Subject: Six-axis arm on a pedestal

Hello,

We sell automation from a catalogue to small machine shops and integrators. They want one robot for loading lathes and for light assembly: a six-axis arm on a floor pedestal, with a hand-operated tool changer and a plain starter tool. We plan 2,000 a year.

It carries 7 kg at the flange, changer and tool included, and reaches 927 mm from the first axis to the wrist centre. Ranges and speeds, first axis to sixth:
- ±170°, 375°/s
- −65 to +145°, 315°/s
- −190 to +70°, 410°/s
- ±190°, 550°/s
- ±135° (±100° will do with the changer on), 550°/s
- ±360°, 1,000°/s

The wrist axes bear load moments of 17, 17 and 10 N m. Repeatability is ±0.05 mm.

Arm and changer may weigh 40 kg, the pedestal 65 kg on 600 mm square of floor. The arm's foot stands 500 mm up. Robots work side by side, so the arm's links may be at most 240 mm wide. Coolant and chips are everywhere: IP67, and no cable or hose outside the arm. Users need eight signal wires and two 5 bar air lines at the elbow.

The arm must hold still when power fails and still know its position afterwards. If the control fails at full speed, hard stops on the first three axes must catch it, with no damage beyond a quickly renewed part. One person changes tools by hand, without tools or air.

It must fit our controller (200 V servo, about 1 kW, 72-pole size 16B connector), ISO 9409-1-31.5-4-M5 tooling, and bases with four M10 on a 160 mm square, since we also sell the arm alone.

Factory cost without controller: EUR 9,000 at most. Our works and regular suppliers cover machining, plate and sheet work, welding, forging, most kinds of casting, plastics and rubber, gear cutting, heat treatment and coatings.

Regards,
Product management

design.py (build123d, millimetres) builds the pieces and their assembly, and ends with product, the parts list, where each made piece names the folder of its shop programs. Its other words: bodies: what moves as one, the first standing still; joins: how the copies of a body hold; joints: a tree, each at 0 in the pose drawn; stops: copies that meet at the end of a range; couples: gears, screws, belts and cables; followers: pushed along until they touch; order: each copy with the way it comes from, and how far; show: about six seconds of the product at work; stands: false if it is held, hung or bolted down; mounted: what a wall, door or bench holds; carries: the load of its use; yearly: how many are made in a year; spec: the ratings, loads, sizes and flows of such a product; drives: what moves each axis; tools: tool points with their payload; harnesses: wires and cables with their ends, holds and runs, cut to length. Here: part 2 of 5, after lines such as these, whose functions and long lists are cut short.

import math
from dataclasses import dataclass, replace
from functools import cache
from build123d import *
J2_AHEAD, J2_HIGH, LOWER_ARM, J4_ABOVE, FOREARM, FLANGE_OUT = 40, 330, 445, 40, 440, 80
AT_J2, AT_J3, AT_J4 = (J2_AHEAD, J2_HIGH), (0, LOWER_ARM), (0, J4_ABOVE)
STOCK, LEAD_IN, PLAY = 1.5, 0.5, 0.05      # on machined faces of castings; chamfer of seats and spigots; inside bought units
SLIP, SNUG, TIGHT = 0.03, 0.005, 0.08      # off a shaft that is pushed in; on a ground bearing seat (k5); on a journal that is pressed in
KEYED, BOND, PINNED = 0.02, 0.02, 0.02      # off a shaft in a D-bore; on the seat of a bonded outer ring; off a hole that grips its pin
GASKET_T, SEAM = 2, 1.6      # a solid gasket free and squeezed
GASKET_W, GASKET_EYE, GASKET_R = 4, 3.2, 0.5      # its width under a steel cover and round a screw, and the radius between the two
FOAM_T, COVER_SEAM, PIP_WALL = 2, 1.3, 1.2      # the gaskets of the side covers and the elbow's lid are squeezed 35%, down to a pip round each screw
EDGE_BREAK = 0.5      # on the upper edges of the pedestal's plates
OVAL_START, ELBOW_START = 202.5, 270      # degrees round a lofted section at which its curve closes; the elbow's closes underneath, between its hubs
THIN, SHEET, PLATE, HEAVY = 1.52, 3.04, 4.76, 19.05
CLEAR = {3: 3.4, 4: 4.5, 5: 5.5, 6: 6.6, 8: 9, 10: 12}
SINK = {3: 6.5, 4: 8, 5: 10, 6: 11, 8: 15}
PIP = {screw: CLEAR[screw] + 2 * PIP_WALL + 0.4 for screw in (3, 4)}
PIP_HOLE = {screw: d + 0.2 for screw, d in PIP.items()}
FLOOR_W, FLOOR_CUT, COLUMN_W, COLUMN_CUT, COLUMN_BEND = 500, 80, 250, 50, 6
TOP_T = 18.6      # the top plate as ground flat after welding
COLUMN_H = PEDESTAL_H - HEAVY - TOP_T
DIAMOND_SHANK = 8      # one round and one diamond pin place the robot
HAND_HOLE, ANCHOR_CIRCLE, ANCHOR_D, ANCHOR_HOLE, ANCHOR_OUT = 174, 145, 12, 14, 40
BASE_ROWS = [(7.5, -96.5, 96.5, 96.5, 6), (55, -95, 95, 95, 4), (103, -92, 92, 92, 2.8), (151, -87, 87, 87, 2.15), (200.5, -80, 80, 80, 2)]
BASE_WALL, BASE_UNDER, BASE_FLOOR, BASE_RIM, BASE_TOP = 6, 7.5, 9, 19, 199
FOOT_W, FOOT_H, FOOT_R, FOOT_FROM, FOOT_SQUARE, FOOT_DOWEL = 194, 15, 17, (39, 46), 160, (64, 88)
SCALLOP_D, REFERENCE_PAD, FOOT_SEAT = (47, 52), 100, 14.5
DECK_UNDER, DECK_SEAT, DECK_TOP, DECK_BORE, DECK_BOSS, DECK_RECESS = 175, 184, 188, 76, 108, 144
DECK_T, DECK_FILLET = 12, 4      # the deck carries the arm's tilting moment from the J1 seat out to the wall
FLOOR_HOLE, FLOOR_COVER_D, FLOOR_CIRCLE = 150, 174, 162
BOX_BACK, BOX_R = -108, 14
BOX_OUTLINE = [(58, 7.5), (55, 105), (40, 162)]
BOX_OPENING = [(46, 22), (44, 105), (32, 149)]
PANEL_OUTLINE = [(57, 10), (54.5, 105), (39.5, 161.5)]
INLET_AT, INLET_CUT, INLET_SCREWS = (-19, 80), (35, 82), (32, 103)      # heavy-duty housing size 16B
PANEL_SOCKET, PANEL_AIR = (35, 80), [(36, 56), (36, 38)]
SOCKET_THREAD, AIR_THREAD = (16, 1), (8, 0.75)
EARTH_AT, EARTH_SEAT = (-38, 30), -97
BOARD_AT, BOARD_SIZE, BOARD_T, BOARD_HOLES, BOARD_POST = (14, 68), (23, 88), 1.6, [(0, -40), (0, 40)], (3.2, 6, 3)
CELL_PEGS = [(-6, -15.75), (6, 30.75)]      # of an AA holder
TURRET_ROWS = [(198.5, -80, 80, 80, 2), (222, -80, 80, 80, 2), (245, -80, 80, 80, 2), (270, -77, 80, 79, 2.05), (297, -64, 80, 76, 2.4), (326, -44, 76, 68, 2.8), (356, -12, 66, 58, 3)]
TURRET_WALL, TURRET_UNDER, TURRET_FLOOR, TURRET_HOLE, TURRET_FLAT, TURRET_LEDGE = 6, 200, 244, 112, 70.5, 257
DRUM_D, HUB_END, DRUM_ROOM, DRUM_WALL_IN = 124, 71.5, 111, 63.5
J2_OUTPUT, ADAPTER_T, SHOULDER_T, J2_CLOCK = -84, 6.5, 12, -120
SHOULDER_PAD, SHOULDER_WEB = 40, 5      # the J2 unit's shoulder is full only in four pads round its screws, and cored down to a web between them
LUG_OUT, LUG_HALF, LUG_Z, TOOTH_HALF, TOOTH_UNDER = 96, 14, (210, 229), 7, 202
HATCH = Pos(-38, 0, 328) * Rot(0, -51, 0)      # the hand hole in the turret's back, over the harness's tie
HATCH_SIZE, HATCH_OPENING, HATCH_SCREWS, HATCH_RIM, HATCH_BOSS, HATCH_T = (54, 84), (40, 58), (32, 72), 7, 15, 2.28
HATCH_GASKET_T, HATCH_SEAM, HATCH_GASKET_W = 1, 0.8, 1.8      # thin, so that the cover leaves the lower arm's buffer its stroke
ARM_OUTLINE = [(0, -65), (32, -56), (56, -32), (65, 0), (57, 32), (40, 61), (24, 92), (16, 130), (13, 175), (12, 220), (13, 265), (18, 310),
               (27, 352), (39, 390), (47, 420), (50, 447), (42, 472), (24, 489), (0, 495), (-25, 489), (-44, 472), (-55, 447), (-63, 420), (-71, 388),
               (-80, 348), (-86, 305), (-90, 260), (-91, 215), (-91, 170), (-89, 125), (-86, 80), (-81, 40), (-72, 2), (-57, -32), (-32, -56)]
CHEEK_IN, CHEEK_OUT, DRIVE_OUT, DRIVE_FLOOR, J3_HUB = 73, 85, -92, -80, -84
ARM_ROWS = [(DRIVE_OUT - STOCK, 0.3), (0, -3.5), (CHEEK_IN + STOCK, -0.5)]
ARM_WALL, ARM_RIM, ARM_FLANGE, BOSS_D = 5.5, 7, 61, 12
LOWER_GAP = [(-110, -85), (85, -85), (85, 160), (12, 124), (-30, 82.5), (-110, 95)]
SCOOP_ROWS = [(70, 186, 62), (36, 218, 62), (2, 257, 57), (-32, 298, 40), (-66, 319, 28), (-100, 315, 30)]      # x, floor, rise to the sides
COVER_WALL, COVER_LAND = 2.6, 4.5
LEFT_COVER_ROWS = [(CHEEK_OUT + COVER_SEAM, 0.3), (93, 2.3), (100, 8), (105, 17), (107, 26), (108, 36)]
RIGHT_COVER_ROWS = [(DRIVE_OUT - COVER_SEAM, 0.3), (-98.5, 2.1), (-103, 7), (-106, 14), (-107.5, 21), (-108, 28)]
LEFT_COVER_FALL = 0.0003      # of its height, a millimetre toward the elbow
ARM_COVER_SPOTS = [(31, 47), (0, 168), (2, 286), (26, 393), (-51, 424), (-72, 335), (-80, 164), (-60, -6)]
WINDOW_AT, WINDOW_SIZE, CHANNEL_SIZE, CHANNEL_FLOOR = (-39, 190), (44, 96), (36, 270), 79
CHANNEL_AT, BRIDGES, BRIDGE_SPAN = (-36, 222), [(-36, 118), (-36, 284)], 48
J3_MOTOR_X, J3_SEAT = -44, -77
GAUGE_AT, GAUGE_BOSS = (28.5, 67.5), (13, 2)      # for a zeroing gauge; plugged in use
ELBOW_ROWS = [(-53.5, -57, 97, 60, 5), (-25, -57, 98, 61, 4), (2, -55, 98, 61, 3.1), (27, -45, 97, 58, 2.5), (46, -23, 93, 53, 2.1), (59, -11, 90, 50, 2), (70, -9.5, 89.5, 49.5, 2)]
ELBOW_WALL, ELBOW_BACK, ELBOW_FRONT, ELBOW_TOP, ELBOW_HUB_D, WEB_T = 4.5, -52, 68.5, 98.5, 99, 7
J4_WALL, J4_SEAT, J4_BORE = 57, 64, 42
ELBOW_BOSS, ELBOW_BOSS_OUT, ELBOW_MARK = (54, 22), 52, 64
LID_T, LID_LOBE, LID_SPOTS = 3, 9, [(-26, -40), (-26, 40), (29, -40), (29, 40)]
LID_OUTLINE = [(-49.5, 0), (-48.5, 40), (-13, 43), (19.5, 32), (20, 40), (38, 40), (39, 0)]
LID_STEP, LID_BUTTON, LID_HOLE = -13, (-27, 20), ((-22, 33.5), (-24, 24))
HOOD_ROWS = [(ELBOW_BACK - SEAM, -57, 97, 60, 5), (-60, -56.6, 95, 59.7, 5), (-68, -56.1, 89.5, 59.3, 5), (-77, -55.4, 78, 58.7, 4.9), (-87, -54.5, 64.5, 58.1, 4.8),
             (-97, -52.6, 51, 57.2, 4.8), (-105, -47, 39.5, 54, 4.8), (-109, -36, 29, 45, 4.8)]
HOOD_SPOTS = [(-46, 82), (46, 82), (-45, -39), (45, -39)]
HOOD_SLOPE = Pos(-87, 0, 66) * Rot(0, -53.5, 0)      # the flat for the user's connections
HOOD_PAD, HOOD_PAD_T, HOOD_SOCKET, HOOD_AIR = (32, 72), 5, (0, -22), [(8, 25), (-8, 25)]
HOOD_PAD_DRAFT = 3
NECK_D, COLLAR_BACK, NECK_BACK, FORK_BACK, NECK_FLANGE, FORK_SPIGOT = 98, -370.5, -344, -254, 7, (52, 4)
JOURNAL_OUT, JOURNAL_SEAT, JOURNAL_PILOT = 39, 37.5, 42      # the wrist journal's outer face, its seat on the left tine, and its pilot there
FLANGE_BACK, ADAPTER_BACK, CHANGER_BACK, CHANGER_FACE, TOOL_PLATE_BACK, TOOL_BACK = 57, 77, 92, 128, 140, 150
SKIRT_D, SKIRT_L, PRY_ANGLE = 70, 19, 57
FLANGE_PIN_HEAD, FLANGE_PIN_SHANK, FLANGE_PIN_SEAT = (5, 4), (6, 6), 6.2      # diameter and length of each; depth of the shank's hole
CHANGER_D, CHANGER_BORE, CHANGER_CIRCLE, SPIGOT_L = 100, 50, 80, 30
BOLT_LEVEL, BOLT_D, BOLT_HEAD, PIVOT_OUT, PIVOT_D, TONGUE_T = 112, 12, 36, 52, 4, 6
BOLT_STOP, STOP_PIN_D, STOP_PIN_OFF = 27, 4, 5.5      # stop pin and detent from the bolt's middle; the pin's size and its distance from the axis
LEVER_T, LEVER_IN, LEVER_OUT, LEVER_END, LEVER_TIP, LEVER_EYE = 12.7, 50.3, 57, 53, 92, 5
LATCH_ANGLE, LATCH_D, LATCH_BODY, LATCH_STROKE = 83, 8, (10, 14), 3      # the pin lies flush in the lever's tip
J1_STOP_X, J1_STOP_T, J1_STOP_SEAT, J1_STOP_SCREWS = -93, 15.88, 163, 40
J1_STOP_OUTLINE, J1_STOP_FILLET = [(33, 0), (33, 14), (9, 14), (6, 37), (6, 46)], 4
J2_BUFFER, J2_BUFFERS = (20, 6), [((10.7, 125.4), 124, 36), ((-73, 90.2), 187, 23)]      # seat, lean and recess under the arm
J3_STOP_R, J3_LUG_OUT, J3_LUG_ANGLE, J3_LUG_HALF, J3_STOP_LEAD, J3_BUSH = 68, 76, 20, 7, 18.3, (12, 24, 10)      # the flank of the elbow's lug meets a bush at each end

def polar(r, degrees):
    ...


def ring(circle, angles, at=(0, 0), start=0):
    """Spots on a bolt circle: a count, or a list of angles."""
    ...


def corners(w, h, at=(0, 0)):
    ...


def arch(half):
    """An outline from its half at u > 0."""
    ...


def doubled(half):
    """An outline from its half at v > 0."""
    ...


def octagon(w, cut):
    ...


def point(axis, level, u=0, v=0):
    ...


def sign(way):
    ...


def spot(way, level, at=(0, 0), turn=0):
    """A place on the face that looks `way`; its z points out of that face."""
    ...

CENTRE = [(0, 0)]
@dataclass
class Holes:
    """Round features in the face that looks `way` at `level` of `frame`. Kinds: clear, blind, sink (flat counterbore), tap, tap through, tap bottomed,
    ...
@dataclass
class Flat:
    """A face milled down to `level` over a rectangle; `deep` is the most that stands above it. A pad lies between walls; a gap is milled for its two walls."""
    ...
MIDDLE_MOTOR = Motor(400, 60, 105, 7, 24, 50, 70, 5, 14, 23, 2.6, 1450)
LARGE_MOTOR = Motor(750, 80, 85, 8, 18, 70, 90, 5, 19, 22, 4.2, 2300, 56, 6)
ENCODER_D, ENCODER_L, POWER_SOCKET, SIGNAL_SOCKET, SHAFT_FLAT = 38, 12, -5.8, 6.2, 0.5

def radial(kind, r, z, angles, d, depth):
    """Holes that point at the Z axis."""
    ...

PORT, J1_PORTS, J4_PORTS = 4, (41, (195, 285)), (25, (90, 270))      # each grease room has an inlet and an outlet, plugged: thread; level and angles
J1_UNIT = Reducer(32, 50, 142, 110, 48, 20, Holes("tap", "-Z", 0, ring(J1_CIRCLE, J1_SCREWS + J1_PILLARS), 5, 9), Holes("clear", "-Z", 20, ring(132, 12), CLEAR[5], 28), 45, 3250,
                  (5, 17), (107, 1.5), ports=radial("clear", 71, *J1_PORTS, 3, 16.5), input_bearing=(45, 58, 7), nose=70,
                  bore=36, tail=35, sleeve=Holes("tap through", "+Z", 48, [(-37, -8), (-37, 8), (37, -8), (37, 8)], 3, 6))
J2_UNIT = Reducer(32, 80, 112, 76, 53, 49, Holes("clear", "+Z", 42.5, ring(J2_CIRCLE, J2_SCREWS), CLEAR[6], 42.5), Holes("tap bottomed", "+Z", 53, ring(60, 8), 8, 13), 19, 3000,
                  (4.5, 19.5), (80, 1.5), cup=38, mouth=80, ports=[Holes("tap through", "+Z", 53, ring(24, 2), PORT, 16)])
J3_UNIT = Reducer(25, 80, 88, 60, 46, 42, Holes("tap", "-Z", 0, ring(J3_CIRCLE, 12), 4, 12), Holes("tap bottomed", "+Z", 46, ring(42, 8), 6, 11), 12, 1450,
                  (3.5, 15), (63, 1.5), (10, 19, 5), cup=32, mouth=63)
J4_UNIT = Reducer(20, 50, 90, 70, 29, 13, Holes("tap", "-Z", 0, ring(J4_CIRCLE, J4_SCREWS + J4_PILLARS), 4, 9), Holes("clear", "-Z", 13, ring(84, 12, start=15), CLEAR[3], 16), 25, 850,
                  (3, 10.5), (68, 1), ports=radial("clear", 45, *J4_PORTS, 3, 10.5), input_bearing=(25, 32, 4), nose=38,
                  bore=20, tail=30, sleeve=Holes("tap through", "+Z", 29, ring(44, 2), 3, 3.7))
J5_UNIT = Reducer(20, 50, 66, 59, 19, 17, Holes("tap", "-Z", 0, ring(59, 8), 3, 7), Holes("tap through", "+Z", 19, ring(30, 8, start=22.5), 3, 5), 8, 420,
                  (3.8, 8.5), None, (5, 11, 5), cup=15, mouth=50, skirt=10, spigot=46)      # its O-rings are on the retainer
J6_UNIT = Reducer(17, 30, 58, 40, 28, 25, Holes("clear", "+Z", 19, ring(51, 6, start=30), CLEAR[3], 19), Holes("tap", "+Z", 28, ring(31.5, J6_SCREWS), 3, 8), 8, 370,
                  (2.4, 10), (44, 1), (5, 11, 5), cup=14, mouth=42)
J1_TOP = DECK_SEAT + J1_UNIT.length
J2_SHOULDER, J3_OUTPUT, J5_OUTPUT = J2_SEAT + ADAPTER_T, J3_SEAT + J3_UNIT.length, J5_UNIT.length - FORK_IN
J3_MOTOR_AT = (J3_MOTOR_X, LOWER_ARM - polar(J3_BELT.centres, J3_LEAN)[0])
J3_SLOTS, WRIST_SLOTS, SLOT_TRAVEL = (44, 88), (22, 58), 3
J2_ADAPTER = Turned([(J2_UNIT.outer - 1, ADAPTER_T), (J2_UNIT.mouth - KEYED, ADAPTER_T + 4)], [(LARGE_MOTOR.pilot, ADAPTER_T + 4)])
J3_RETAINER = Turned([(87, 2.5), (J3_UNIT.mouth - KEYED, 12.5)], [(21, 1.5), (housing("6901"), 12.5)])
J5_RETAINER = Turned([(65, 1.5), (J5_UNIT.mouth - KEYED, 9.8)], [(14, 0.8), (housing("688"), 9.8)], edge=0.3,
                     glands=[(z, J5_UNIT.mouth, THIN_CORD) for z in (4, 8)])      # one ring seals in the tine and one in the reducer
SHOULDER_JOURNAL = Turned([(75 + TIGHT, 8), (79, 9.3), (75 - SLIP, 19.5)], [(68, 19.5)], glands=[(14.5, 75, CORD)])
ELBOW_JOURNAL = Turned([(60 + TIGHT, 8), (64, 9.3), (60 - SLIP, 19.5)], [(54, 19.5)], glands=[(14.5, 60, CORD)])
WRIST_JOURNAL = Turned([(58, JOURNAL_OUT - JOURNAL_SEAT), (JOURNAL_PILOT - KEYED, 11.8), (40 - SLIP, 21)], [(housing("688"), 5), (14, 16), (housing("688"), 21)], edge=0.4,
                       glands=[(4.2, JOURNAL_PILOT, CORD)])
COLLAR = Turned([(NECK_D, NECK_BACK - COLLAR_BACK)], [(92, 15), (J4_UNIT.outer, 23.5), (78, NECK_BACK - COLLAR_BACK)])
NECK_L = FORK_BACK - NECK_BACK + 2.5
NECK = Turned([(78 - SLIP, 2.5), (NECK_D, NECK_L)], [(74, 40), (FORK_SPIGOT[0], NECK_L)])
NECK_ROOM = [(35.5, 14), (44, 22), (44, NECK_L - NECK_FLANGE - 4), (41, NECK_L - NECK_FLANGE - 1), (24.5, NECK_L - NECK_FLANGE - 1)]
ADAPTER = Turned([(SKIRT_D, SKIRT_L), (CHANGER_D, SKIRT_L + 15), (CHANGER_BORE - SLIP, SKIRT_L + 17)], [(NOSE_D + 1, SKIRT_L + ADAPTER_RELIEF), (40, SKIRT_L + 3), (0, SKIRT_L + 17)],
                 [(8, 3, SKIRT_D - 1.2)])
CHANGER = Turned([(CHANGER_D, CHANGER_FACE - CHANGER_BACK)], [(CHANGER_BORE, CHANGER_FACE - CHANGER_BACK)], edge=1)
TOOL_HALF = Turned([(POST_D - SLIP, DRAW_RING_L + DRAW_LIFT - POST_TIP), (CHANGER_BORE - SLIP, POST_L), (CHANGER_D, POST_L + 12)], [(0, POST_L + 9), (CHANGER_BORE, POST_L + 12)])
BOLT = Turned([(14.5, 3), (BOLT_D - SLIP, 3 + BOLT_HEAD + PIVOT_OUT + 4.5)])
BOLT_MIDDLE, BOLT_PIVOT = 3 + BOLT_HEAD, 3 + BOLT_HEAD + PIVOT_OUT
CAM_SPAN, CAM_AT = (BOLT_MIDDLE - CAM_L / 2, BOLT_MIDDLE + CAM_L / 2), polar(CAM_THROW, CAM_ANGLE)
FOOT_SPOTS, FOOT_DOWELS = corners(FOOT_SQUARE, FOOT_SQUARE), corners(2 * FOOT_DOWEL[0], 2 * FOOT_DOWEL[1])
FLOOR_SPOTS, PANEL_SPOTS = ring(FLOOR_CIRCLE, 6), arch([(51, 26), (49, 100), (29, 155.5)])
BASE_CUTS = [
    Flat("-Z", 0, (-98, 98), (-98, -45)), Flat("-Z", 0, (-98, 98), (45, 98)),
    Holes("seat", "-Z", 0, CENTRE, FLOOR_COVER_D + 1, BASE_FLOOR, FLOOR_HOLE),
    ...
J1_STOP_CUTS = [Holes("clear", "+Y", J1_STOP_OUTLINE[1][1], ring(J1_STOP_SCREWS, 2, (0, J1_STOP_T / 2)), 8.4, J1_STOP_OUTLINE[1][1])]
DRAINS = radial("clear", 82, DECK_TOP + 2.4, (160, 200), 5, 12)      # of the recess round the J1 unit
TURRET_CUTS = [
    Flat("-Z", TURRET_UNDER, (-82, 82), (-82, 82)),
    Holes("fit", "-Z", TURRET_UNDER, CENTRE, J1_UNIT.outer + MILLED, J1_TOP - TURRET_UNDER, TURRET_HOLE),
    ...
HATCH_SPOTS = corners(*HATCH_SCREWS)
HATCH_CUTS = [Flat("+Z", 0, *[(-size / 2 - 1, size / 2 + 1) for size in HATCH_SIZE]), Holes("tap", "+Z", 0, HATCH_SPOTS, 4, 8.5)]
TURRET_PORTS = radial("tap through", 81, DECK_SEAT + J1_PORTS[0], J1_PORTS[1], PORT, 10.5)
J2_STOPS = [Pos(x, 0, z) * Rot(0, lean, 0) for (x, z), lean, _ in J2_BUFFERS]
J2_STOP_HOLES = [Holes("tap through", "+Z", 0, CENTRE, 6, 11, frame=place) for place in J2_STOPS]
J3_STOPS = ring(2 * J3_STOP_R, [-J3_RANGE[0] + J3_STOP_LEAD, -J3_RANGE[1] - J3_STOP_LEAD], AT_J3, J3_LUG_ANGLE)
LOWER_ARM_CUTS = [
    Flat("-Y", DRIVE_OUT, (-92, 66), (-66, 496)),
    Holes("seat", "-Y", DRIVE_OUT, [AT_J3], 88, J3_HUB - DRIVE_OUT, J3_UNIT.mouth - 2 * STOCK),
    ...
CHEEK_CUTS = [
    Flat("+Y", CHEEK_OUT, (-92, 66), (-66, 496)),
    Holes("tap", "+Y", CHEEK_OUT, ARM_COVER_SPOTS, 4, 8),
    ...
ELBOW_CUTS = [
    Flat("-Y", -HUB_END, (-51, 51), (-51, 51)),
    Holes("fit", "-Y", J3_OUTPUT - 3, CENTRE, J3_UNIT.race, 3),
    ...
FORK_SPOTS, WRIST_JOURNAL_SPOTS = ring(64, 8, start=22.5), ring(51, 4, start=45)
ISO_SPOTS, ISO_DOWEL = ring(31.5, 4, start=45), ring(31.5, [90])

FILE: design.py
CHANGER_SPOTS, INDEX_AT = ring(CHANGER_CIRCLE, 4, start=20), ring(CHANGER_CIRCLE, [157.5])
J2_ADAPTER_CUTS = [Holes("clear", "+Z", ADAPTER_T, J2_UNIT.case.spots, CLEAR[6], ADAPTER_T), Holes("tap through", "+Z", ADAPTER_T, LARGE_MOTOR.spots(), 5, ADAPTER_T)]
MITRE_PORTS = Holes("tap", "-Z", 0, ring(31, [70, -70]), PORT, 7)
WRIST_JOURNAL_CUTS = [Holes("clear", "-Z", 0, WRIST_JOURNAL_SPOTS, CLEAR[3], JOURNAL_OUT - JOURNAL_SEAT), MITRE_PORTS, replace(MITRE_PORTS, kind="clear", d=2.5, depth=WRIST_JOURNAL.length)]
J3_RETAINER_CUTS, J5_RETAINER_CUTS = ([Holes("clear", "-Z", 0, unit.case.spots, CLEAR[unit.case.d], shape.outside[0][1]), Holes("tap through", "-Z", 0, ring(unit.mouth - 10, angles), PORT, shape.length)]
                                      for unit, shape, angles in ((J3_UNIT, J3_RETAINER, [210, 330]), (J5_UNIT, J5_RETAINER, [-70, 70])))
COLLAR_CUTS = [Holes("clear", "+Z", COLLAR.length, J4_UNIT.output.spots, CLEAR[3], 3)]
COLLAR_PORTS = radial("tap through", NECK_D / 2, J4_SEAT + J4_PORTS[0] - FOREARM - COLLAR_BACK, J4_PORTS[1], PORT, 4.5)
COLLAR_MARK = Flat("+Y", NECK_D / 2 - 0.5, (-1.6, 1.6), (-3, 10), 0.5, "pad")      # J4's zero line
NECK_CUTS = [Holes("clear", "+Z", NECK_L, FORK_SPOTS, CLEAR[4], NECK_FLANGE + 1), Holes("sink", "-Z", NECK_L - NECK_FLANGE - 1, FORK_SPOTS, SINK[4], 1),
             Holes("tap", "-Z", 2.5, J4_UNIT.output.spots, 3, 7)]
NECK_MARKS = [Holes("blind", "+Y", NECK_D / 2, [(-5, NECK_L - 4), (3, NECK_L - 7)], 3.5, 2.5)]
FLANGE_CUTS = [Holes("fit", "+Z", 23, CENTRE, 20, 6), Holes("sink", "+Z", 23, J6_UNIT.output.spots, 6, 4.5), Holes("clear", "+Z", 18.5, J6_UNIT.output.spots, CLEAR[3], 5.5),
               Holes("tap through", "+Z", 23, ISO_SPOTS, 5, 10), Holes("ream", "+Z", 23, ISO_DOWEL, FLANGE_PIN_HEAD[0], 6)]
ADAPTER_CUTS = [Holes("sink", "+Z", ADAPTER.length, ISO_SPOTS, SINK[5], 8), Holes("clear", "+Z", ADAPTER.length - 8, ISO_SPOTS, CLEAR[5], 6),
                Holes("ream", "-Z", ADAPTER.inside[1][1], ISO_DOWEL, FLANGE_PIN_SHANK[0] - PINNED, FLANGE_PIN_SEAT), Holes("tap", "+Z", ADAPTER.length - 2, CHANGER_SPOTS, 6, 9.5),
                Holes("clear", "+Z", ADAPTER.length - 2, ring(CHANGER_CIRCLE, [PRY_ANGLE]), 8, 15)]
BOLT_AT = [(CHANGER_BORE / 2, BOLT_LEVEL - CHANGER_BACK)]
STOP_PIN_AT, DETENT_AT = [(CHANGER_BORE / 2 + STOP_PIN_OFF, BOLT_STOP)], [(CHANGER_BORE / 2, -BOLT_STOP)]
CHANGER_CUTS = [Holes("sink", "+Z", CHANGER.length, CHANGER_SPOTS, SINK[6], 9), Holes("clear", "+Z", CHANGER.length - 9, CHANGER_SPOTS, CLEAR[6], CHANGER.length - 9),
                Holes("ream", "+Z", CHANGER.length, INDEX_AT, 6 - PINNED, 10),
                Holes("ream through", "-Z", 0, STOP_PIN_AT, STOP_PIN_D - PINNED, CHANGER.length), Holes("tap through", "-Z", 0, DETENT_AT, 5, 15),
                Holes("sink", "+Y", 48, BOLT_AT, 15, 48.2 - BOLT_HEAD), Holes("ream through", "+Y", BOLT_HEAD, BOLT_AT, BOLT_D, BOLT_HEAD + 47)]
LATCH_HOLE = Holes("ream through", "+X", CHANGER_D / 2, [(0, BOLT_AT[0][1])], LATCH_BODY[0] - PINNED, 26, frame=Rot(0, 0, LATCH_ANGLE))
PRY_NOTCH = Holes("sink", "-Z", 0, ring(CHANGER_D + 18, [PRY_ANGLE]), 32, 2.5)
TOOL_SPOTS = ring(CHANGER_CIRCLE, 4, start=45)
TOOL_HALF_CUTS = [Holes("tap through", "+Z", TOOL_HALF.length, TOOL_SPOTS, 6, 12), Holes("ream through", "+Z", TOOL_HALF.length, INDEX_AT, 6 + SLIP, 12), Holes("tap", "-Z", 0, CENTRE, 6, 16)]
TOOL_PLATE_CUTS = [Holes("sink", "+Z", 12.5, TOOL_SPOTS, SINK[6], 6.5), Holes("clear", "+Z", 6, TOOL_SPOTS, CLEAR[6], 3.5), Holes("tap through", "+Z", 12.5, CENTRE, 8, 12.5)]


def shaft_flats(*lands):
    """Flats for set screws and D-bores: (diameter, from z, to z)."""
    return [Flat("+X", d / 2 - SHAFT_FLAT, (-d, d), (z0, z1), SHAFT_FLAT, "notch") for d, z0, z1 in lands]


J3_SHAFT_CUTS, J5_SHAFT_CUTS = shaft_flats((12, -1, 11), (12, 28.5, 44)), shaft_flats((8, -1, 7), (8, 18.1, 25.5))
CROSS_SHAFT_CUTS, J6_SHAFT_CUTS = shaft_flats((5, -1, 9.6), (8, 33.3, 42)), shaft_flats((5, -1, 9.6), (8, 38.4, 49.5))
BOLT_CUTS = [Flat("+X", -0.2, (-BOLT_D, BOLT_D), CAM_SPAN, BOLT_D / 2 + 0.2, "notch")]
BOLT_TONGUE = [Flat(way, sign(way) * (TONGUE_T / 2 - PLAY), (-BOLT_D, BOLT_D), (BOLT_PIVOT - 13, BOLT.length + 1), 3.1, "notch") for way in ("+Y", "-Y")]
BOLT_EYE = [Holes("ream through", "+Y", TONGUE_T / 2, [(0, BOLT_PIVOT)], PIVOT_D + SLIP, BOLT_D * 0.75)]
BOLT_DETENTS = [Holes("blind", way, sign(way) * BOLT_D / 2, [(0, BOLT_MIDDLE + BOLT_STOP)], 2.5, 1.5) for way in ("+Y", "-Y")]
LEVER_PIVOT = (CHANGER_BORE / 2, -PIVOT_OUT)
LEVER_CUTS = [Holes("ream through", "+Z", LEVER_T, [LEVER_PIVOT], PIVOT_D - PINNED, LEVER_T)]
LEVER_SLOT = ((LEVER_PIVOT[0] - 22, LEVER_PIVOT[1] + 3), 63)      # middle and diameter of the slitting cutter
LEVER_HOLE = Holes("clear", "+X", LEVER_END + 1, [(0, LEVER_T / 2)], LATCH_D + 0.2, 5, frame=Rot(0, 0, LATCH_ANGLE))
HOOD_HOLES = [Holes("tap through", "+Z", 0, [HOOD_SOCKET], SOCKET_THREAD[0], HOOD_PAD_T, fine=SOCKET_THREAD[1]),
              Holes("tap through", "+Z", 0, HOOD_AIR, AIR_THREAD[0], HOOD_PAD_T, fine=AIR_THREAD[1])]


# ------------------------------------------------------------------ plain and sculpted bodies
def rod(axis, a, b, d, at=(0, 0), d_end=None):
    """A cylinder, or a cone that ends at d_end, from level a to level b."""
    plane = Plane(point(axis, a, *at), x_dir=point(axis, 0, 0.6, 0.8), z_dir=point(axis, b - a))
    return Solid.make_cone(d / 2, d_end / 2, abs(b - a), plane) if d_end else Solid.make_cylinder(d / 2, abs(b - a), plane)


def barrel(d, half, at=(0, 0)):
    """A drum along Y with its draft toward both ends."""
    return [rod("Y", 0, side * half, d + 0.012 * half, at, d - 0.012 * half) for side in (1, -1)]


def block(x, y, z):
    return Solid.make_box(*(abs(b - a) for a, b in (x, y, z)), Plane((min(x), min(y), min(z))))


def outline_face(axis, level, outline, radius=0):
    face = Face(Wire.make_polygon([point(axis, level, *p) for p in outline]))
    return face.fillet_2d(radius, face.vertices()) if radius else face


def prism(axis, a, b, outline, radius=0):
    return Solid.extrude(outline_face(axis, a, outline, radius), point(axis, b - a))


def spun(section):
    """A body of revolution about Z from its section (r, z)."""
    return Solid.revolve(outline_face("Y", 0, section), 360, Axis.Z)


def loop(points):
    return Wire([Edge.make_spline(points, periodic=True, parameters=list(range(len(points) + 1)))])


def oval(a0, a1, half, n, start=OVAL_START, count=32, lean=0.015):
    """A section from a0 to a1 and half wide; n = 2 is an ellipse, 6 nearly square. Full sections lean in from the parting at y = 0."""
    points = []
    for k in range(count):
        c, s = polar(1, start + 360 * k / count)
        r = (abs(c) ** n + abs(s) ** n) ** (-1 / n)
        points.append(((a0 + a1) / 2 + ((a1 - a0) / 2 - lean * min(n - 2, 1) * abs(half * r * s)) * r * c, half * r * s))
    return points


def hull(axis, rows, wall=0, start=OVAL_START):
    """A smooth body along X or Z through rows (level, from, to, half width, fullness); with a wall, the room inside it."""
    sections = []
    for k, (level, a0, a1, half, n) in enumerate(rows):
        before, after = rows[max(k - 1, 0)], rows[min(k + 1, len(rows) - 1)]
        w0, w1, w2 = (wall * math.hypot(1, (after[i] - before[i]) / (after[0] - before[0])) for i in (1, 2, 3))
        sections.append(loop([Vector(a, y, level) if axis == "Z" else Vector(level, y, a) for a, y in oval(a0 + w0, a1 - w1, half - w2, n, start)]))
    return Solid.make_loft(sections)


def rim(outline, y, inset):
    """The smooth closed curve that runs `inset` inside an outline (x, z), at y."""
    edge = loop([Vector(*p) for p in outline]).edge()
    ways = [edge.tangent_at(Vector(*p)) for p in outline]
    return loop([Vector(x - inset * t.Y, y, z + inset * t.X) for (x, z), t in zip(outline, ways)])


def cushion(outline, rows, fall=0):
    """A body along Y through rows (y, inset) of one outline; with a fall, it gets lower as z grows."""
    y0 = rows[0][0]
    return Solid.make_loft([rim(outline, y, inset).rotate(Axis((0, y, 0), (1, 0, 0)), math.degrees(fall * (y - y0))) for y, inset in rows])


def slab(outline, y0, y1, inset):
    return Solid.extrude(Face(rim(outline, y0, inset)), Vector(0, y1 - y0, 0))


def take(*bodies):
    """Cuts bodies from the part that is being built."""
    add(list(bodies), mode=Mode.SUBTRACT)


def blend(part, radius, where=lambda edge: True):
    """Rounds the edges that the last feature left where it met the part."""
    fillet(part.edges(Select.NEW).filter_by(where), radius)


def machine(cuts, frame=Location()):
    """Cuts a list of flats and holes from the part that is being built."""
    for cut in cuts:
        if isinstance(cut, Flat):
            (u0, u1), (v0, v1) = cut.u, cut.v
            take(prism(cut.way, cut.level, cut.level + sign(cut.way) * (cut.deep + 0.1), [(u0, v0), (u1, v0), (u1, v1), (u0, v1)]).moved(frame))
        else:
            cutter = spun(cut.section())
            take(*[cutter.moved(frame * place) for place in cut.places()])


def turned(shape, *cuts):
    with BuildPart() as part:
        with BuildSketch(Plane.XZ):
            Polygon(*shape.contour(), *reversed(shape.contour(inner=True)), align=None)
            for z, radius, root in shape.coves:
                with Locations((root / 2 + radius, z)):
                    Circle(radius, mode=Mode.SUBTRACT)
            for z0, z1, d, root in shape.grooves():
                with Locations((d / 2, (z0 + z1) / 2)):
                    Rectangle(d - root, z1 - z0, mode=Mode.SUBTRACT)
        revolve(axis=Axis.Z)
        machine(cuts)
    return part.part


def casting(shell, cores, cuts):
    with BuildPart() as part:
        add(shell)
        for core in cores:
            take(core)
        machine(cuts)
    return part.part


# ------------------------------------------------------------------ pedestal
def make_floor_plate():
    with BuildPart() as part:
        with BuildSketch():
            Polygon(*octagon(FLOOR_W, FLOOR_CUT), align=None)
            with Locations(*ring(ANCHOR_CIRCLE, 4)):
                Circle(ANCHOR_HOLE / 2, mode=Mode.SUBTRACT)
        extrude(amount=HEAVY)
        chamfer(part.faces().sort_by(Axis.Z)[-1].outer_wire().edges(), EDGE_BREAK)
    return part.part


def column_section(inset):
    return outline_face("Z", 0, octagon(COLUMN_W - 2 * inset, COLUMN_CUT - inset * (2 - math.sqrt(2))), COLUMN_BEND + PLATE - inset)


def make_column_shell():
    """Half the column; the seams run down two of the narrow faces. Its corners have the brake's radius"""
    with BuildPart() as part:
        with BuildSketch():
            add(column_section(0), rotation=45)
            add(column_section(PLATE), rotation=45, mode=Mode.SUBTRACT)
            Rectangle(2 * COLUMN_W, COLUMN_W, align=(Align.CENTER, Align.MIN), mode=Mode.SUBTRACT)
        extrude(amount=COLUMN_H)
    return part.part


TOP_PLATE_CUTS = [Holes("tap through", "+Z", TOP_T, FOOT_SPOTS, 10, TOP_T), Holes("ream through", "+Z", TOP_T, [FOOT_DOWELS[1]], 6 - PINNED, TOP_T),
                  Holes("ream bottomed", "+Z", TOP_T, [FOOT_DOWELS[3]], DIAMOND_SHANK - PINNED, 10)]


def make_top_plate():
    with BuildPart() as part:
        with BuildSketch():
            add(column_section(0))
            Circle(HAND_HOLE / 2, mode=Mode.SUBTRACT)
        extrude(amount=TOP_T)
        chamfer(part.faces().sort_by(Axis.Z)[-1].edges(), EDGE_BREAK)
        machine(TOP_PLATE_CUTS)
    return part.part


# ------------------------------------------------------------------ base
def foot(sx, sy):
    """A corner foot, drafted both ways from the parting."""
    def section(z, draft):
        (x0, y0), edge = FOOT_FROM, FOOT_W / 2 - draft
        face = outline_face("Z", z, [(sx * x, sy * y) for x, y in ((x0 + draft, y0 + draft), (edge, y0 + draft), (edge, edge), (x0 + draft, edge))])
        return face.fillet_2d(FOOT_R, [face.vertices().sort_by_distance((0, 0, z))[-1]]).outer_wire()
    return Solid.make_loft([section(-STOCK, 0.3), section(BASE_UNDER, 0), section(FOOT_H - 1.5, 0.2), section(FOOT_H, 1.5)], ruled=True)


def base_shell():
    with BuildPart() as part:
        add(hull("Z", BASE_ROWS))
        take(*[rod("Z", 0, BASE_TOP + 3, SCALLOP_D[0], at, SCALLOP_D[1]) for at in FOOT_SPOTS])
        blend(part, 8, lambda edge: edge.center().Z > FOOT_H)
        box = outline_face("X", BOX_BACK - STOCK, arch(BOX_OUTLINE))
        extrude(box.fillet_2d(BOX_R, box.vertices().sort_by(Axis.Z)[2:]), amount=60, dir=(1, 0, 0))
        blend(part, 4, lambda edge: edge.center().Z > BASE_FLOOR)
        add([foot(sx, sy) for sx, sy in corners(2, 2)])
        take(*[rod("Z", FOOT_SEAT, FOOT_H, 23, at, 24) for at in FOOT_SPOTS])
        add(prism("Y", -25, 25, [(90, BASE_UNDER), (REFERENCE_PAD + 1, BASE_UNDER), (REFERENCE_PAD + 0.7, 16), (90, 19)]))      # reference pad
        seat = [outline_face("Z", z, corners(26 + draft, 2 * J1_STOP_OUTLINE[0][0] + 2 + draft, (J1_STOP_X + 3, 0)), 3).outer_wire() for z, draft in ((J1_STOP_SEAT - 6, 1), (J1_STOP_SEAT + STOCK, 0))]
        add(Solid.make_loft(seat))      # carries the J1 stop
    return part.part


def base_cores():
    back = BOX_BACK - STOCK
    with BuildPart() as core:
        add(hull("Z", BASE_ROWS, BASE_WALL))
        add(block((-110, 110), (-110, 110), (BASE_RIM, DECK_TOP - DECK_T)), mode=Mode.INTERSECT)
        fillet(core.faces().sort_by(Axis.Z)[-1].edges(), DECK_FILLET)
        take(rod("Z", DECK_UNDER - STOCK, DECK_TOP, DECK_BOSS, d_end=DECK_RECESS))
        take(*[rod("Z", 0, BASE_TOP, SCALLOP_D[0] + 2 * BASE_WALL, at, SCALLOP_D[1] + 2 * BASE_WALL) for at in FOOT_SPOTS])
        add(rod("Z", BASE_UNDER, BASE_RIM + 1, FLOOR_HOLE))
        add(rod("Z", BASE_UNDER, -20, FLOOR_COVER_D - 2, d_end=FLOOR_COVER_D - 5))
        add(rod("Z", DECK_UNDER - 5, DECK_TOP, DECK_BORE - 2 * STOCK))
        add(rod("Z", DECK_SEAT + STOCK, DECK_TOP, J1_UNIT.race - 2 * STOCK))
        add(rod("Z", DECK_TOP, BASE_TOP + 20, DECK_RECESS))
        add(prism("X", back, -40, arch(BOX_OPENING), 5))
        add(prism("X", BOX_BACK + 15, -40, arch([(u - BASE_WALL, v - BASE_WALL) for u, v in BOX_OUTLINE[1:]]), BOX_R - BASE_WALL))
        add(prism("X", back - 20, back, arch([(66, BASE_UNDER), (62, 170)])))
        take(block((back, J1_STOP_X + 11), (-28, 28), (BOX_OPENING[-1][1], J1_STOP_SEAT + 4)))
        take(boss("+X", EARTH_SEAT - 1, EARTH_SEAT + 12, 14, EARTH_AT, 225))
    return [core.part]


def make_base():
    return casting(base_shell(), base_cores(), BASE_CUTS + DRAINS)


def make_j1_stop():
    with BuildPart() as part:
        with BuildSketch() as blade:
            Polygon(*arch(J1_STOP_OUTLINE), align=None)
            fillet(blade.vertices().filter_by(lambda v: abs(v.X) == J1_STOP_OUTLINE[2][0]), J1_STOP_FILLET)
        extrude(amount=J1_STOP_T)
        machine(J1_STOP_CUTS)
    return part.part


def make_floor_cover():
    with BuildPart() as part:
        with BuildSketch():
            Circle(FLOOR_COVER_D / 2)
            with Locations(*FLOOR_SPOTS):
                Circle(CLEAR[4] / 2, mode=Mode.SUBTRACT)
        extrude(amount=SHEET)
    return part.part


def gasket(outside, inside, spots, thickness=GASKET_T, hole=CLEAR[4]):
    """A flat gasket between two outlines, with an eye round each screw."""
    with BuildPart() as part:
        with BuildSketch():
            add(outside)
            add(inside, mode=Mode.SUBTRACT)
            with Locations(*spots):
                Circle(hole / 2 + GASKET_EYE)
                Circle(hole / 2, mode=Mode.SUBTRACT)
        extrude(amount=thickness)
    return part.part


def band_gasket(outside, spots, thickness=GASKET_T, width=GASKET_W):
    """A band along a steel cover's edge, so narrow that the cover squeezes it between the screws too."""
    def on_eye(edge):
        return any(math.isclose(math.dist(tuple(edge.center())[:2], at), CLEAR[4] / 2 + GASKET_EYE, abs_tol=0.001) for at in spots)
    with BuildPart() as part:
        add(gasket(outside, Face(outside.outer_wire().offset_2d(-width)), spots, thickness))
        fillet(part.edges().filter_by(Axis.Z).filter_by(on_eye), GASKET_R)
    return part.part


def make_floor_gasket():
    return band_gasket(Face(Wire.make_circle(FLOOR_COVER_D / 2)), FLOOR_SPOTS)


PANEL_CUTS = [Holes("clear", "+Z", PLATE, PANEL_SPOTS, CLEAR[4], PLATE),
              Holes("tap through", "+Z", PLATE, corners(*INLET_SCREWS, INLET_AT), 4, PLATE),
              Holes("tap through", "+Z", PLATE, [PANEL_SOCKET], SOCKET_THREAD[0], PLATE, fine=SOCKET_THREAD[1]),
              Holes("tap through", "+Z", PLATE, PANEL_AIR, AIR_THREAD[0], PLATE, fine=AIR_THREAD[1])]


def make_connector_plate():
    with BuildPart() as part:
        with BuildSketch():
            add(outline_face("Z", 0, arch(PANEL_OUTLINE), BOX_R - 1))
            with Locations(INLET_AT):
                RectangleRounded(*INLET_CUT, 2, mode=Mode.SUBTRACT)
        extrude(amount=PLATE)
        machine(PANEL_CUTS)
    return part.part


def make_connector_gasket():
    return band_gasket(outline_face("Z", 0, arch(PANEL_OUTLINE), BOX_R - 1), PANEL_SPOTS)


def make_battery_board():
    with BuildPart() as part:
        with BuildSketch():
            RectangleRounded(*BOARD_SIZE, 4)
            with Locations(*BOARD_HOLES):
                Circle(1.6, mode=Mode.SUBTRACT)
            with Locations(*CELL_PEGS):
                Circle(1.32, mode=Mode.SUBTRACT)
        extrude(amount=BOARD_T)
    return part.part


# ------------------------------------------------------------------ turret
def turret_flats(inset=0):
    """What the lower arm's cheeks need free on both sides."""
    y, z = TURRET_FLAT - inset, TURRET_LEDGE - inset
    return [prism("X", -100, 120, [(side * y, z), (side * 100, z - 12), (side * 100, 400), (side * y, 400)]) for side in (1, -1)]


def turret_lug(half, out, z0, z1, radius):
    """A block on the turret's front, drafted both ways from the parting."""
    return Solid.make_loft([outline_face("Y", y, [(70, z0 + d), (out - d, z0 + d), (out - d, z1 - d), (70, z1 - d)], radius).outer_wire()
                            for y, d in ((-half, half / 28), (0, 0), (half, half / 28))], ruled=True)


def turret_shell():
    with BuildPart() as part:
        add(hull("Z", TURRET_ROWS))
        take(*turret_flats())
        blend(part, 8, lambda edge: edge.geom_type != GeomType.LINE)
        add(barrel(DRUM_D, HUB_END + STOCK, AT_J2))
        blend(part, 2)
        add(turret_lug(LUG_HALF, LUG_OUT, *LUG_Z, 4))
        blend(part, 3)
        add(turret_lug(TOOTH_HALF, LUG_OUT - 0.6, TOOTH_UNDER, LUG_Z[1] - 6, 1.5))      # meets the J1 stop
        frame = [outline_face("Z", z, corners(HATCH_SIZE[0] + draft, HATCH_SIZE[1] + draft), 8).outer_wire() for z, draft in ((-HATCH_BOSS, 2), (STOCK, 0))]
        add(Solid.make_loft(frame).moved(HATCH))
    return part.part

def turret_cores():
    inner, under = J2_SHOULDER + SHOULDER_T, TURRET_UNDER - STOCK
    pad = prism("Y", -DRUM_D / 2, DRUM_D / 2, arch([(SHOULDER_PAD / 2 + 2, 0), (SHOULDER_PAD / 2, -SHOULDER_T)]))
    pads = [pad.moved(spot("-Y", J2_SHOULDER, AT_J2, J2_CLOCK + turn)) for turn in (0, 90)]
    seat = rod("Y", -90, inner, DRUM_D, AT_J2)      # the drum's wall stays whole round the J2 unit and its shoulder
    with BuildPart() as core:
        add(hull("Z", TURRET_ROWS, TURRET_WALL))
        add(block((-90, 90), (-90, 90), (TURRET_FLOOR, J2_HIGH + 14)), mode=Mode.INTERSECT)
        take(*turret_flats(TURRET_WALL + 2), seat)
        take(prism("Z", -HATCH_RIM, 0, corners(*HATCH_SIZE), 8).moved(HATCH))
        take(*[boss("+Z", -HATCH_BOSS, 0, BOSS_D, at, math.copysign(90, at[1])).moved(HATCH) for at in HATCH_SPOTS])
        add(prism("Z", -HATCH_BOSS - 2, STOCK, corners(*HATCH_OPENING), 6).moved(HATCH).cut(seat))
        add(prism("Z", STOCK, STOCK + 15, corners(HATCH_SIZE[0] + 4, HATCH_SIZE[1] + 4)).moved(HATCH))
        add(rod("Z", TURRET_FLOOR, TURRET_FLOOR + 6, 142))
        add(rod("Y", J2_SHOULDER + SHOULDER_WEB, DRUM_WALL_IN, DRUM_ROOM, AT_J2).cut(*pads))
        add(rod("Y", 0, 95, 75 - 2 * STOCK, AT_J2))
        add(prism("Y", J2_SHOULDER - 5, 0, ring((LARGE_MOTOR.frame + 3) * math.sqrt(2), 4, AT_J2, 45 + J2_CLOCK), 13))
        add(rod("Y", J2_SHOULDER - STOCK, -95, J2_UNIT.outer - 2 * STOCK, AT_J2))
        add(rod("Z", J1_TOP - 5, TURRET_FLOOR + 1, TURRET_HOLE))
        add(rod("Z", under, J1_TOP - STOCK, J1_UNIT.outer - 2 * STOCK))
        add(rod("Z", under - 20, under, 170))
    return [core.part]


def make_turret():
    with BuildPart() as part:
        add(casting(turret_shell(), turret_cores(), TURRET_CUTS + TURRET_PORTS))
        machine(HATCH_CUTS, HATCH)
    return part.part


def make_turret_cover():
    with BuildPart() as part:
        with BuildSketch():
            RectangleRounded(*HATCH_SIZE, 8)
            with Locations(*HATCH_SPOTS):
                Circle(CLEAR[4] / 2, mode=Mode.SUBTRACT)
        extrude(amount=HATCH_T)
    return part.part


def make_turret_gasket():
    return band_gasket(outline_face("Z", 0, corners(*HATCH_SIZE), 8), HATCH_SPOTS, HATCH_GASKET_T, HATCH_GASKET_W)


def make_j2_adapter():
    return turned(J2_ADAPTER, *J2_ADAPTER_CUTS)


def make_shoulder_journal():
    return turned(SHOULDER_JOURNAL)


# ------------------------------------------------------------------ lower arm
def scoop(drop=0):
    """The hollow between the upper cheeks, into which the forearm folds."""
    sections = []
    for x, floor, rise in SCOOP_ROWS:
        x, low, high = x - drop / 2, floor - drop, floor + rise - drop
        sides = Wire.make_polygon([(x, 80, high), (x, 80, 515), (x, -80, 515), (x, -80, high)], close=False)
        sections.append(Wire([Edge.make_three_point_arc((x, -80, high), (x, 0, low), (x, 80, high)), *sides.edges()]))
    return Solid.make_loft(sections)


def boss(way, a, b, d, at, turn, taper=0):
    """A screw boss from level a to level b, drawn out toward a wall."""
    ends = [Wire([Edge.make_three_point_arc((0, r, 0), (-r, 0, 0), (0, -r, 0)), *Wire.make_polygon([(0, -r), (25, -r), (25, r), (0, r)], close=False).edges()])
            .moved(spot(way, level, at, turn)) for level, r in ((a, d / 2), (b, d / 2 + taper))]
    return Solid.make_loft(ends, ruled=True)


def bosses(outline, spots, y0, y1, d, taper=0):
    """Screw bosses along Y, each drawn out to the nearest wall."""
    wall = rim(outline, 0, 0)
    nearest = [wall.closest_points(Vector(x, 0, z))[0] for x, z in spots]
    return [boss("-Y", y0, y1, d, (x, z), math.degrees(math.atan2(near.Z - z, near.X - x)), taper) for (x, z), near in zip(spots, nearest)]


def lower_arm_shell():
    gap = prism("Y", -CHEEK_IN, 90, LOWER_GAP, 18)
    with BuildPart() as part:
        add(cushion(ARM_OUTLINE, ARM_ROWS))
        for room in (gap.fillet(4, gap.faces().sort_by(Axis.Y)[0].edges()), scoop() - block((-120, 120), (-90, -CHEEK_IN), (100, 520))):
            take(room)
            blend(part, 3, lambda edge: edge.center().Y < CHEEK_IN)
        take(rod("Y", -70, J2_OUTPUT + 3, J2_UNIT.outer + 3), rod("Y", -70, J3_SEAT + STOCK, J3_UNIT.outer - 2 * STOCK, AT_J3))
        take(*[rod("Z", 0, 8, d, d_end=d + 6).moved(place) for place, (_, _, d) in zip(J2_STOPS, J2_BUFFERS)])
        add(rod("Y", -CHEEK_IN - 3, GAUGE_BOSS[1] - CHEEK_IN, GAUGE_BOSS[0], GAUGE_AT, GAUGE_BOSS[0] - 1))
    return part.part


def lower_arm_cores():
    out = DRIVE_OUT - STOCK
    with BuildPart() as pocket:      # the belt's room under the right cover
        add(slab(ARM_OUTLINE, DRIVE_FLOOR + 1, out - 15, ARM_RIM))
        take(rod("Y", -70, out, 128), rod("Y", -70, J3_HUB - STOCK, 100, AT_J3))
        take(*bosses(ARM_OUTLINE, ARM_COVER_SPOTS[1:-1] + [GAUGE_AT], -70, out, BOSS_D))
        take(*[rod("Y", -70, DRIVE_FLOOR - STOCK, 14, at) for at in corners(*J3_SLOTS, J3_MOTOR_AT)])
        take(*[rod("Y", -70, J3_HUB - 4, 2 * J3_BUSH[0], at) for at in J3_STOPS])
    with BuildPart() as room:
        add(cushion(ARM_OUTLINE, [(y, inset + ARM_WALL) for y, inset in ARM_ROWS]))
        add(prism("Y", -CHEEK_IN, ARM_FLANGE, [*((x - 2, z + ARM_WALL + 0.5) for x, z in LOWER_GAP[2:]), (-100, 400), (40, 400)], 15), mode=Mode.INTERSECT)
        take(scoop(ARM_WALL + 1))
        take(*[rod("Z", 0, -10, d + 12, d_end=14).moved(place) for place, (_, _, d) in zip(J2_STOPS, J2_BUFFERS)])
        add(prism("Y", 0, 90, corners(*WINDOW_SIZE, WINDOW_AT), 12))
        add(prism("Y", -85, 0, corners(MIDDLE_MOTOR.frame + 4, MIDDLE_MOTOR.frame + 8, J3_MOTOR_AT), 6))
        add(pocket.part)
        add(rod("Y", out, J3_SEAT + STOCK, J3_UNIT.mouth - 2 * STOCK, AT_J3))
    return [room.part]


def make_lower_arm():
    return casting(lower_arm_shell(), lower_arm_cores(), LOWER_ARM_CUTS + J2_STOP_HOLES)


def support_cheek_shell():
    low, high = CHEEK_IN - STOCK, CHEEK_OUT + STOCK
    with BuildPart() as part:
        add(cushion(ARM_OUTLINE, [(low, -0.6), (high, 0.3)]))
        take(rod("Y", low, high, 89, d_end=90), rod("Y", low, high, 72, AT_J3, 73))
        for y, (w, h), at in ((CHANNEL_FLOOR, CHANNEL_SIZE, CHANNEL_AT), (low, WINDOW_SIZE, WINDOW_AT)):
            take(Solid.make_loft([outline_face("Y", y, corners(w, h, at), 12).outer_wire(), outline_face("Y", high, corners(w + 1, h + 1, at), 12.5).outer_wire()]))
    return part.part


def make_support_cheek():
    return casting(support_cheek_shell(), [], CHEEK_CUTS)


def pips(axis, level, side, spots, screw):
    """The stops under a cover on foam; the cover rises from this level toward `side`."""
    return [rod(axis, level, level - side * COVER_SEAM, PIP[screw], at, PIP[screw] - 0.2) for at in spots]


def cover_form(outline, rows, wall, spots, screw, land, fall=0):
    """The outside of a die-cast side cover with its screw wells, and the room inside it."""
    (y0, inset0), (y1, inset1) = rows[0], rows[-1]
    side, inner = math.copysign(1, y1 - y0), []
    for before, (y, inset), after in zip(rows, rows[1:], rows[2:]):
        way = Vector(after[0] - before[0], after[1] - before[1]).normalized()
        inner.append((y - side * wall * way.Y, inset + wall * abs(way.X)))
    well = SINK[screw]
    with BuildPart() as outside:
        add(cushion(outline, rows, fall))
        take(*[rod("Y", y0 + side * land, y1 + side, well, at, well + 0.8) for at in spots])
        add(pips("Y", y0, side, spots, screw))
    with BuildPart() as room:
        add(cushion(outline, [(y0 - side, inset0 + wall - 0.2), *inner, (y1 - side * wall, inset1)], fall))
        take(*[rod("Y", y0 - 2 * side, y1, well + 2 * wall - 1, at, well + 2 * wall + 0.6) for at in spots])
        add([rod("Y", y0 - 2 * side, y0 + side * land, CLEAR[screw] + 0.2, at, CLEAR[screw]) for at in spots])
    return outside.part, room.part


def left_cover_form():
    return cover_form(ARM_OUTLINE, LEFT_COVER_ROWS, COVER_WALL, ARM_COVER_SPOTS, 4, COVER_LAND, LEFT_COVER_FALL)


def right_cover_form():
    return cover_form(ARM_OUTLINE, RIGHT_COVER_ROWS, COVER_WALL, ARM_COVER_SPOTS, 4, COVER_LAND)


def hollowed(outside, room):
    return casting(outside, [room], [])


def make_left_arm_cover():
    return hollowed(*left_cover_form())


def make_right_arm_cover():
    return hollowed(*right_cover_form())


def side_gasket(outline, insets, spots, screw):
    """The gasket of a side cover, laid flat: its y is the link's z. The cover's pips hold it in place."""
    hole = PIP_HOLE[screw]
    with BuildPart() as part:
        add(slab(outline, -FOAM_T, 0, insets[0]))
        take(slab(outline, -3, 1, insets[1]).cut(*bosses(outline, spots, -4, 2, hole + 4.4)))
        take(*[rod("Y", -3, 1, hole, at) for at in spots])
    with BuildPart() as flat:
        extrude(part.faces().sort_by(Axis.Y)[-1].rotate(Axis.X, -90), amount=FOAM_T, dir=(0, 0, 1))
    return flat.part


def make_arm_gasket():
    return side_gasket(ARM_OUTLINE, (0.4, 5), ARM_COVER_SPOTS, 4)


# ------------------------------------------------------------------ elbow
def lid_face():
    with BuildSketch() as sketch:
        Polygon(*reversed(doubled(LID_OUTLINE)), align=None)
        with Locations(*LID_SPOTS):
            Circle(LID_LOBE)
    return sketch.face()


def elbow_shell():
    with BuildPart() as part:
        add(hull("X", ELBOW_ROWS, start=ELBOW_START))
        add(barrel(ELBOW_HUB_D, HUB_END + STOCK))
        blend(part, 5)
        extrude(lid_face().moved(Pos(0, 0, ELBOW_TOP + STOCK)), amount=42, dir=(0, 0, -1))
        add(rod("Y", 40, ELBOW_BOSS_OUT, 14, ELBOW_BOSS, 11))
        lug = [outline_face("Y", y, doubled([(44, J3_LUG_HALF + draft), (J3_LUG_OUT + draft, J3_LUG_HALF + draft)]), 1).outer_wire() for y, draft in ((-35, 0.6), (1 - HUB_END, 0))]
        add(Solid.make_loft(lug).rotate(Axis.Y, -J3_LUG_ANGLE))      # meets the J3 buffers
    return part.part


def hood_bosses(x0, x1, taper=0):
    return [boss("+X", x0, x1, BOSS_D + 1, (y, z), math.degrees(math.atan2(z - 20, 1.5 * y)), taper) for y, z in HOOD_SPOTS]


def elbow_cores():
    back, front, top = ELBOW_BACK - STOCK, ELBOW_FRONT + STOCK, ELBOW_TOP + STOCK
    (x0, x1), (y0, y1) = LID_HOLE
    with BuildPart() as room:
        add(hull("X", ELBOW_ROWS, ELBOW_WALL))
        take(block((J4_WALL - STOCK, 80), (-70, 70), (-70, 110)))
        add(rod("Y", -40, DRUM_WALL_IN, ELBOW_HUB_D - 14))
        take(rod("Y", -80, J3_OUTPUT + WEB_T, ELBOW_HUB_D + 2))
        take(*hood_bosses(back - 1, ELBOW_BACK + 15), *[rod("Z", ELBOW_TOP - 13, top, 9, at) for at in LID_SPOTS])
        add(rod("Y", 0, 95, 60 - 2 * STOCK))
        add(rod("X", 40, front, J4_BORE - 2 * STOCK, AT_J4))
        add(rod("X", J4_SEAT + STOCK, front, J4_UNIT.race - 2 * STOCK, AT_J4))
        add(rod("X", front, front + 15, 116, AT_J4))
        add(prism("Z", 70, top, [(x0, y0), (x1, y0), (x1, y1), (x0, y1)], 3))
        add(block((-51, 44), (-54, 54), (top, top + 15)))
        add(block((back - 20, back), (-78, 78), (-62, 99)))
    return [room.part, rod("Y", J3_OUTPUT - 3, -95, J3_UNIT.outer + 2.5)]


def make_elbow_housing():
    return casting(elbow_shell(), elbow_cores(), ELBOW_CUTS)


def make_elbow_journal():
    return turned(ELBOW_JOURNAL)


def make_elbow_lid():
    button, d = LID_BUTTON
    with BuildPart() as part:
        extrude(lid_face(), amount=LID_T, dir=(0, 0, 1))
        take(prism("Y", -60, 60, [(LID_STEP, LID_T), (LID_STEP + 0.4, LID_T - 0.9), (17, LID_T - 0.9), (19, LID_T)]))
        add(rod("Z", LID_T, LID_T + 2, d, (button, 0), d - 2))
        take(prism("X", button - d, button + d, arch([(1.5, LID_T + 0.6), (2, LID_T + 3)])))
        add(pips("Z", 0, 1, LID_SPOTS, 4))
        with Locations(*[(x, y, LID_T) for x, y in LID_SPOTS]):
            CounterSinkHole(CLEAR[4] / 2, 4.5, counter_sink_angle=90)
    return part.part


def make_lid_gasket():
    (x0, x1), (y0, y1) = LID_HOLE
    return gasket(lid_face(), outline_face("Z", 0, [(x0, y0), (x1, y0), (x1, y1), (x0, y1)], 3), LID_SPOTS, FOAM_T, PIP_HOLE[4])


def hood_pad(top, root):
    """The flat on the hood's slope, between two planes; its edges run along the pull and widen toward its root in the wall."""
    run = (root - top) / Plane(HOOD_SLOPE).z_dir.X
    draft = abs(run) * math.tan(math.radians(HOOD_PAD_DRAFT))
    return Solid.make_loft([outline_face("Z", top, corners(*[size + 2 * more for size in HOOD_PAD]), 4 + more).outer_wire().moved(Pos(x, 0, 0) * HOOD_SLOPE)
                            for x, more in ((0, 0), (run, draft))], ruled=True)


def hood_form():
    x0, x1 = HOOD_ROWS[0][0], HOOD_ROWS[-1][0]
    with BuildPart() as outside:
        add(hull("X", HOOD_ROWS))
        add(hood_pad(0, -3))
        take(*[rod("X", x0 - COVER_LAND, x1, SINK[4], at, SINK[4] + 2.5) for at in HOOD_SPOTS])
    with BuildPart() as room:
        add(hull("X", [(x0 + 1, *HOOD_ROWS[0][1:]), *HOOD_ROWS[1:]], COVER_WALL))
        take(block((x1 - 1, x1 + COVER_WALL), (-70, 70), (-70, 70)), hood_pad(-HOOD_PAD_T, -1))
        take(*hood_bosses(x0, x1, 1.5))
        add([rod("X", x0 + 0.5, x0 - COVER_LAND, CLEAR[4] + 0.2, at, CLEAR[4]) for at in HOOD_SPOTS])
    return outside.part, room.part


def make_elbow_hood():
    with BuildPart() as part:
        add(hollowed(*hood_form()))
        machine(HOOD_HOLES, HOOD_SLOPE)
    return part.part


def make_hood_gasket():
    _, z0, z1, half, n = HOOD_ROWS[0]
    outside, inside = (Face(loop([Vector(y, z) for z, y in reversed(oval(z0 + w, z1 - w, half - w, n))])) for w in (0.2, 7))
    return gasket(outside, inside, HOOD_SPOTS)


# ------------------------------------------------------------------ forearm
def make_collar():
    with BuildPart() as part:
        add(turned(COLLAR, *COLLAR_CUTS, *COLLAR_PORTS))
        take(prism("Y", COLLAR_MARK.level, NECK_D, arch([(COLLAR_MARK.u[1], z) for z in COLLAR_MARK.v]), 1.55))
    return part.part


def neck_shell():
    return rod("Z", -STOCK, NECK_L + STOCK, NECK_D + 2 * STOCK, d_end=NECK_D + 2 * STOCK + 2.5)


def neck_cores():
    return [spun([(0, -20), (NECK_ROOM[0][0], -20), *NECK_ROOM, (NECK_ROOM[-1][0], NECK_L + 20), (0, NECK_L + 20)])]


def make_neck():
    return casting(turned(NECK), neck_cores(), NECK_CUTS + NECK_MARKS)
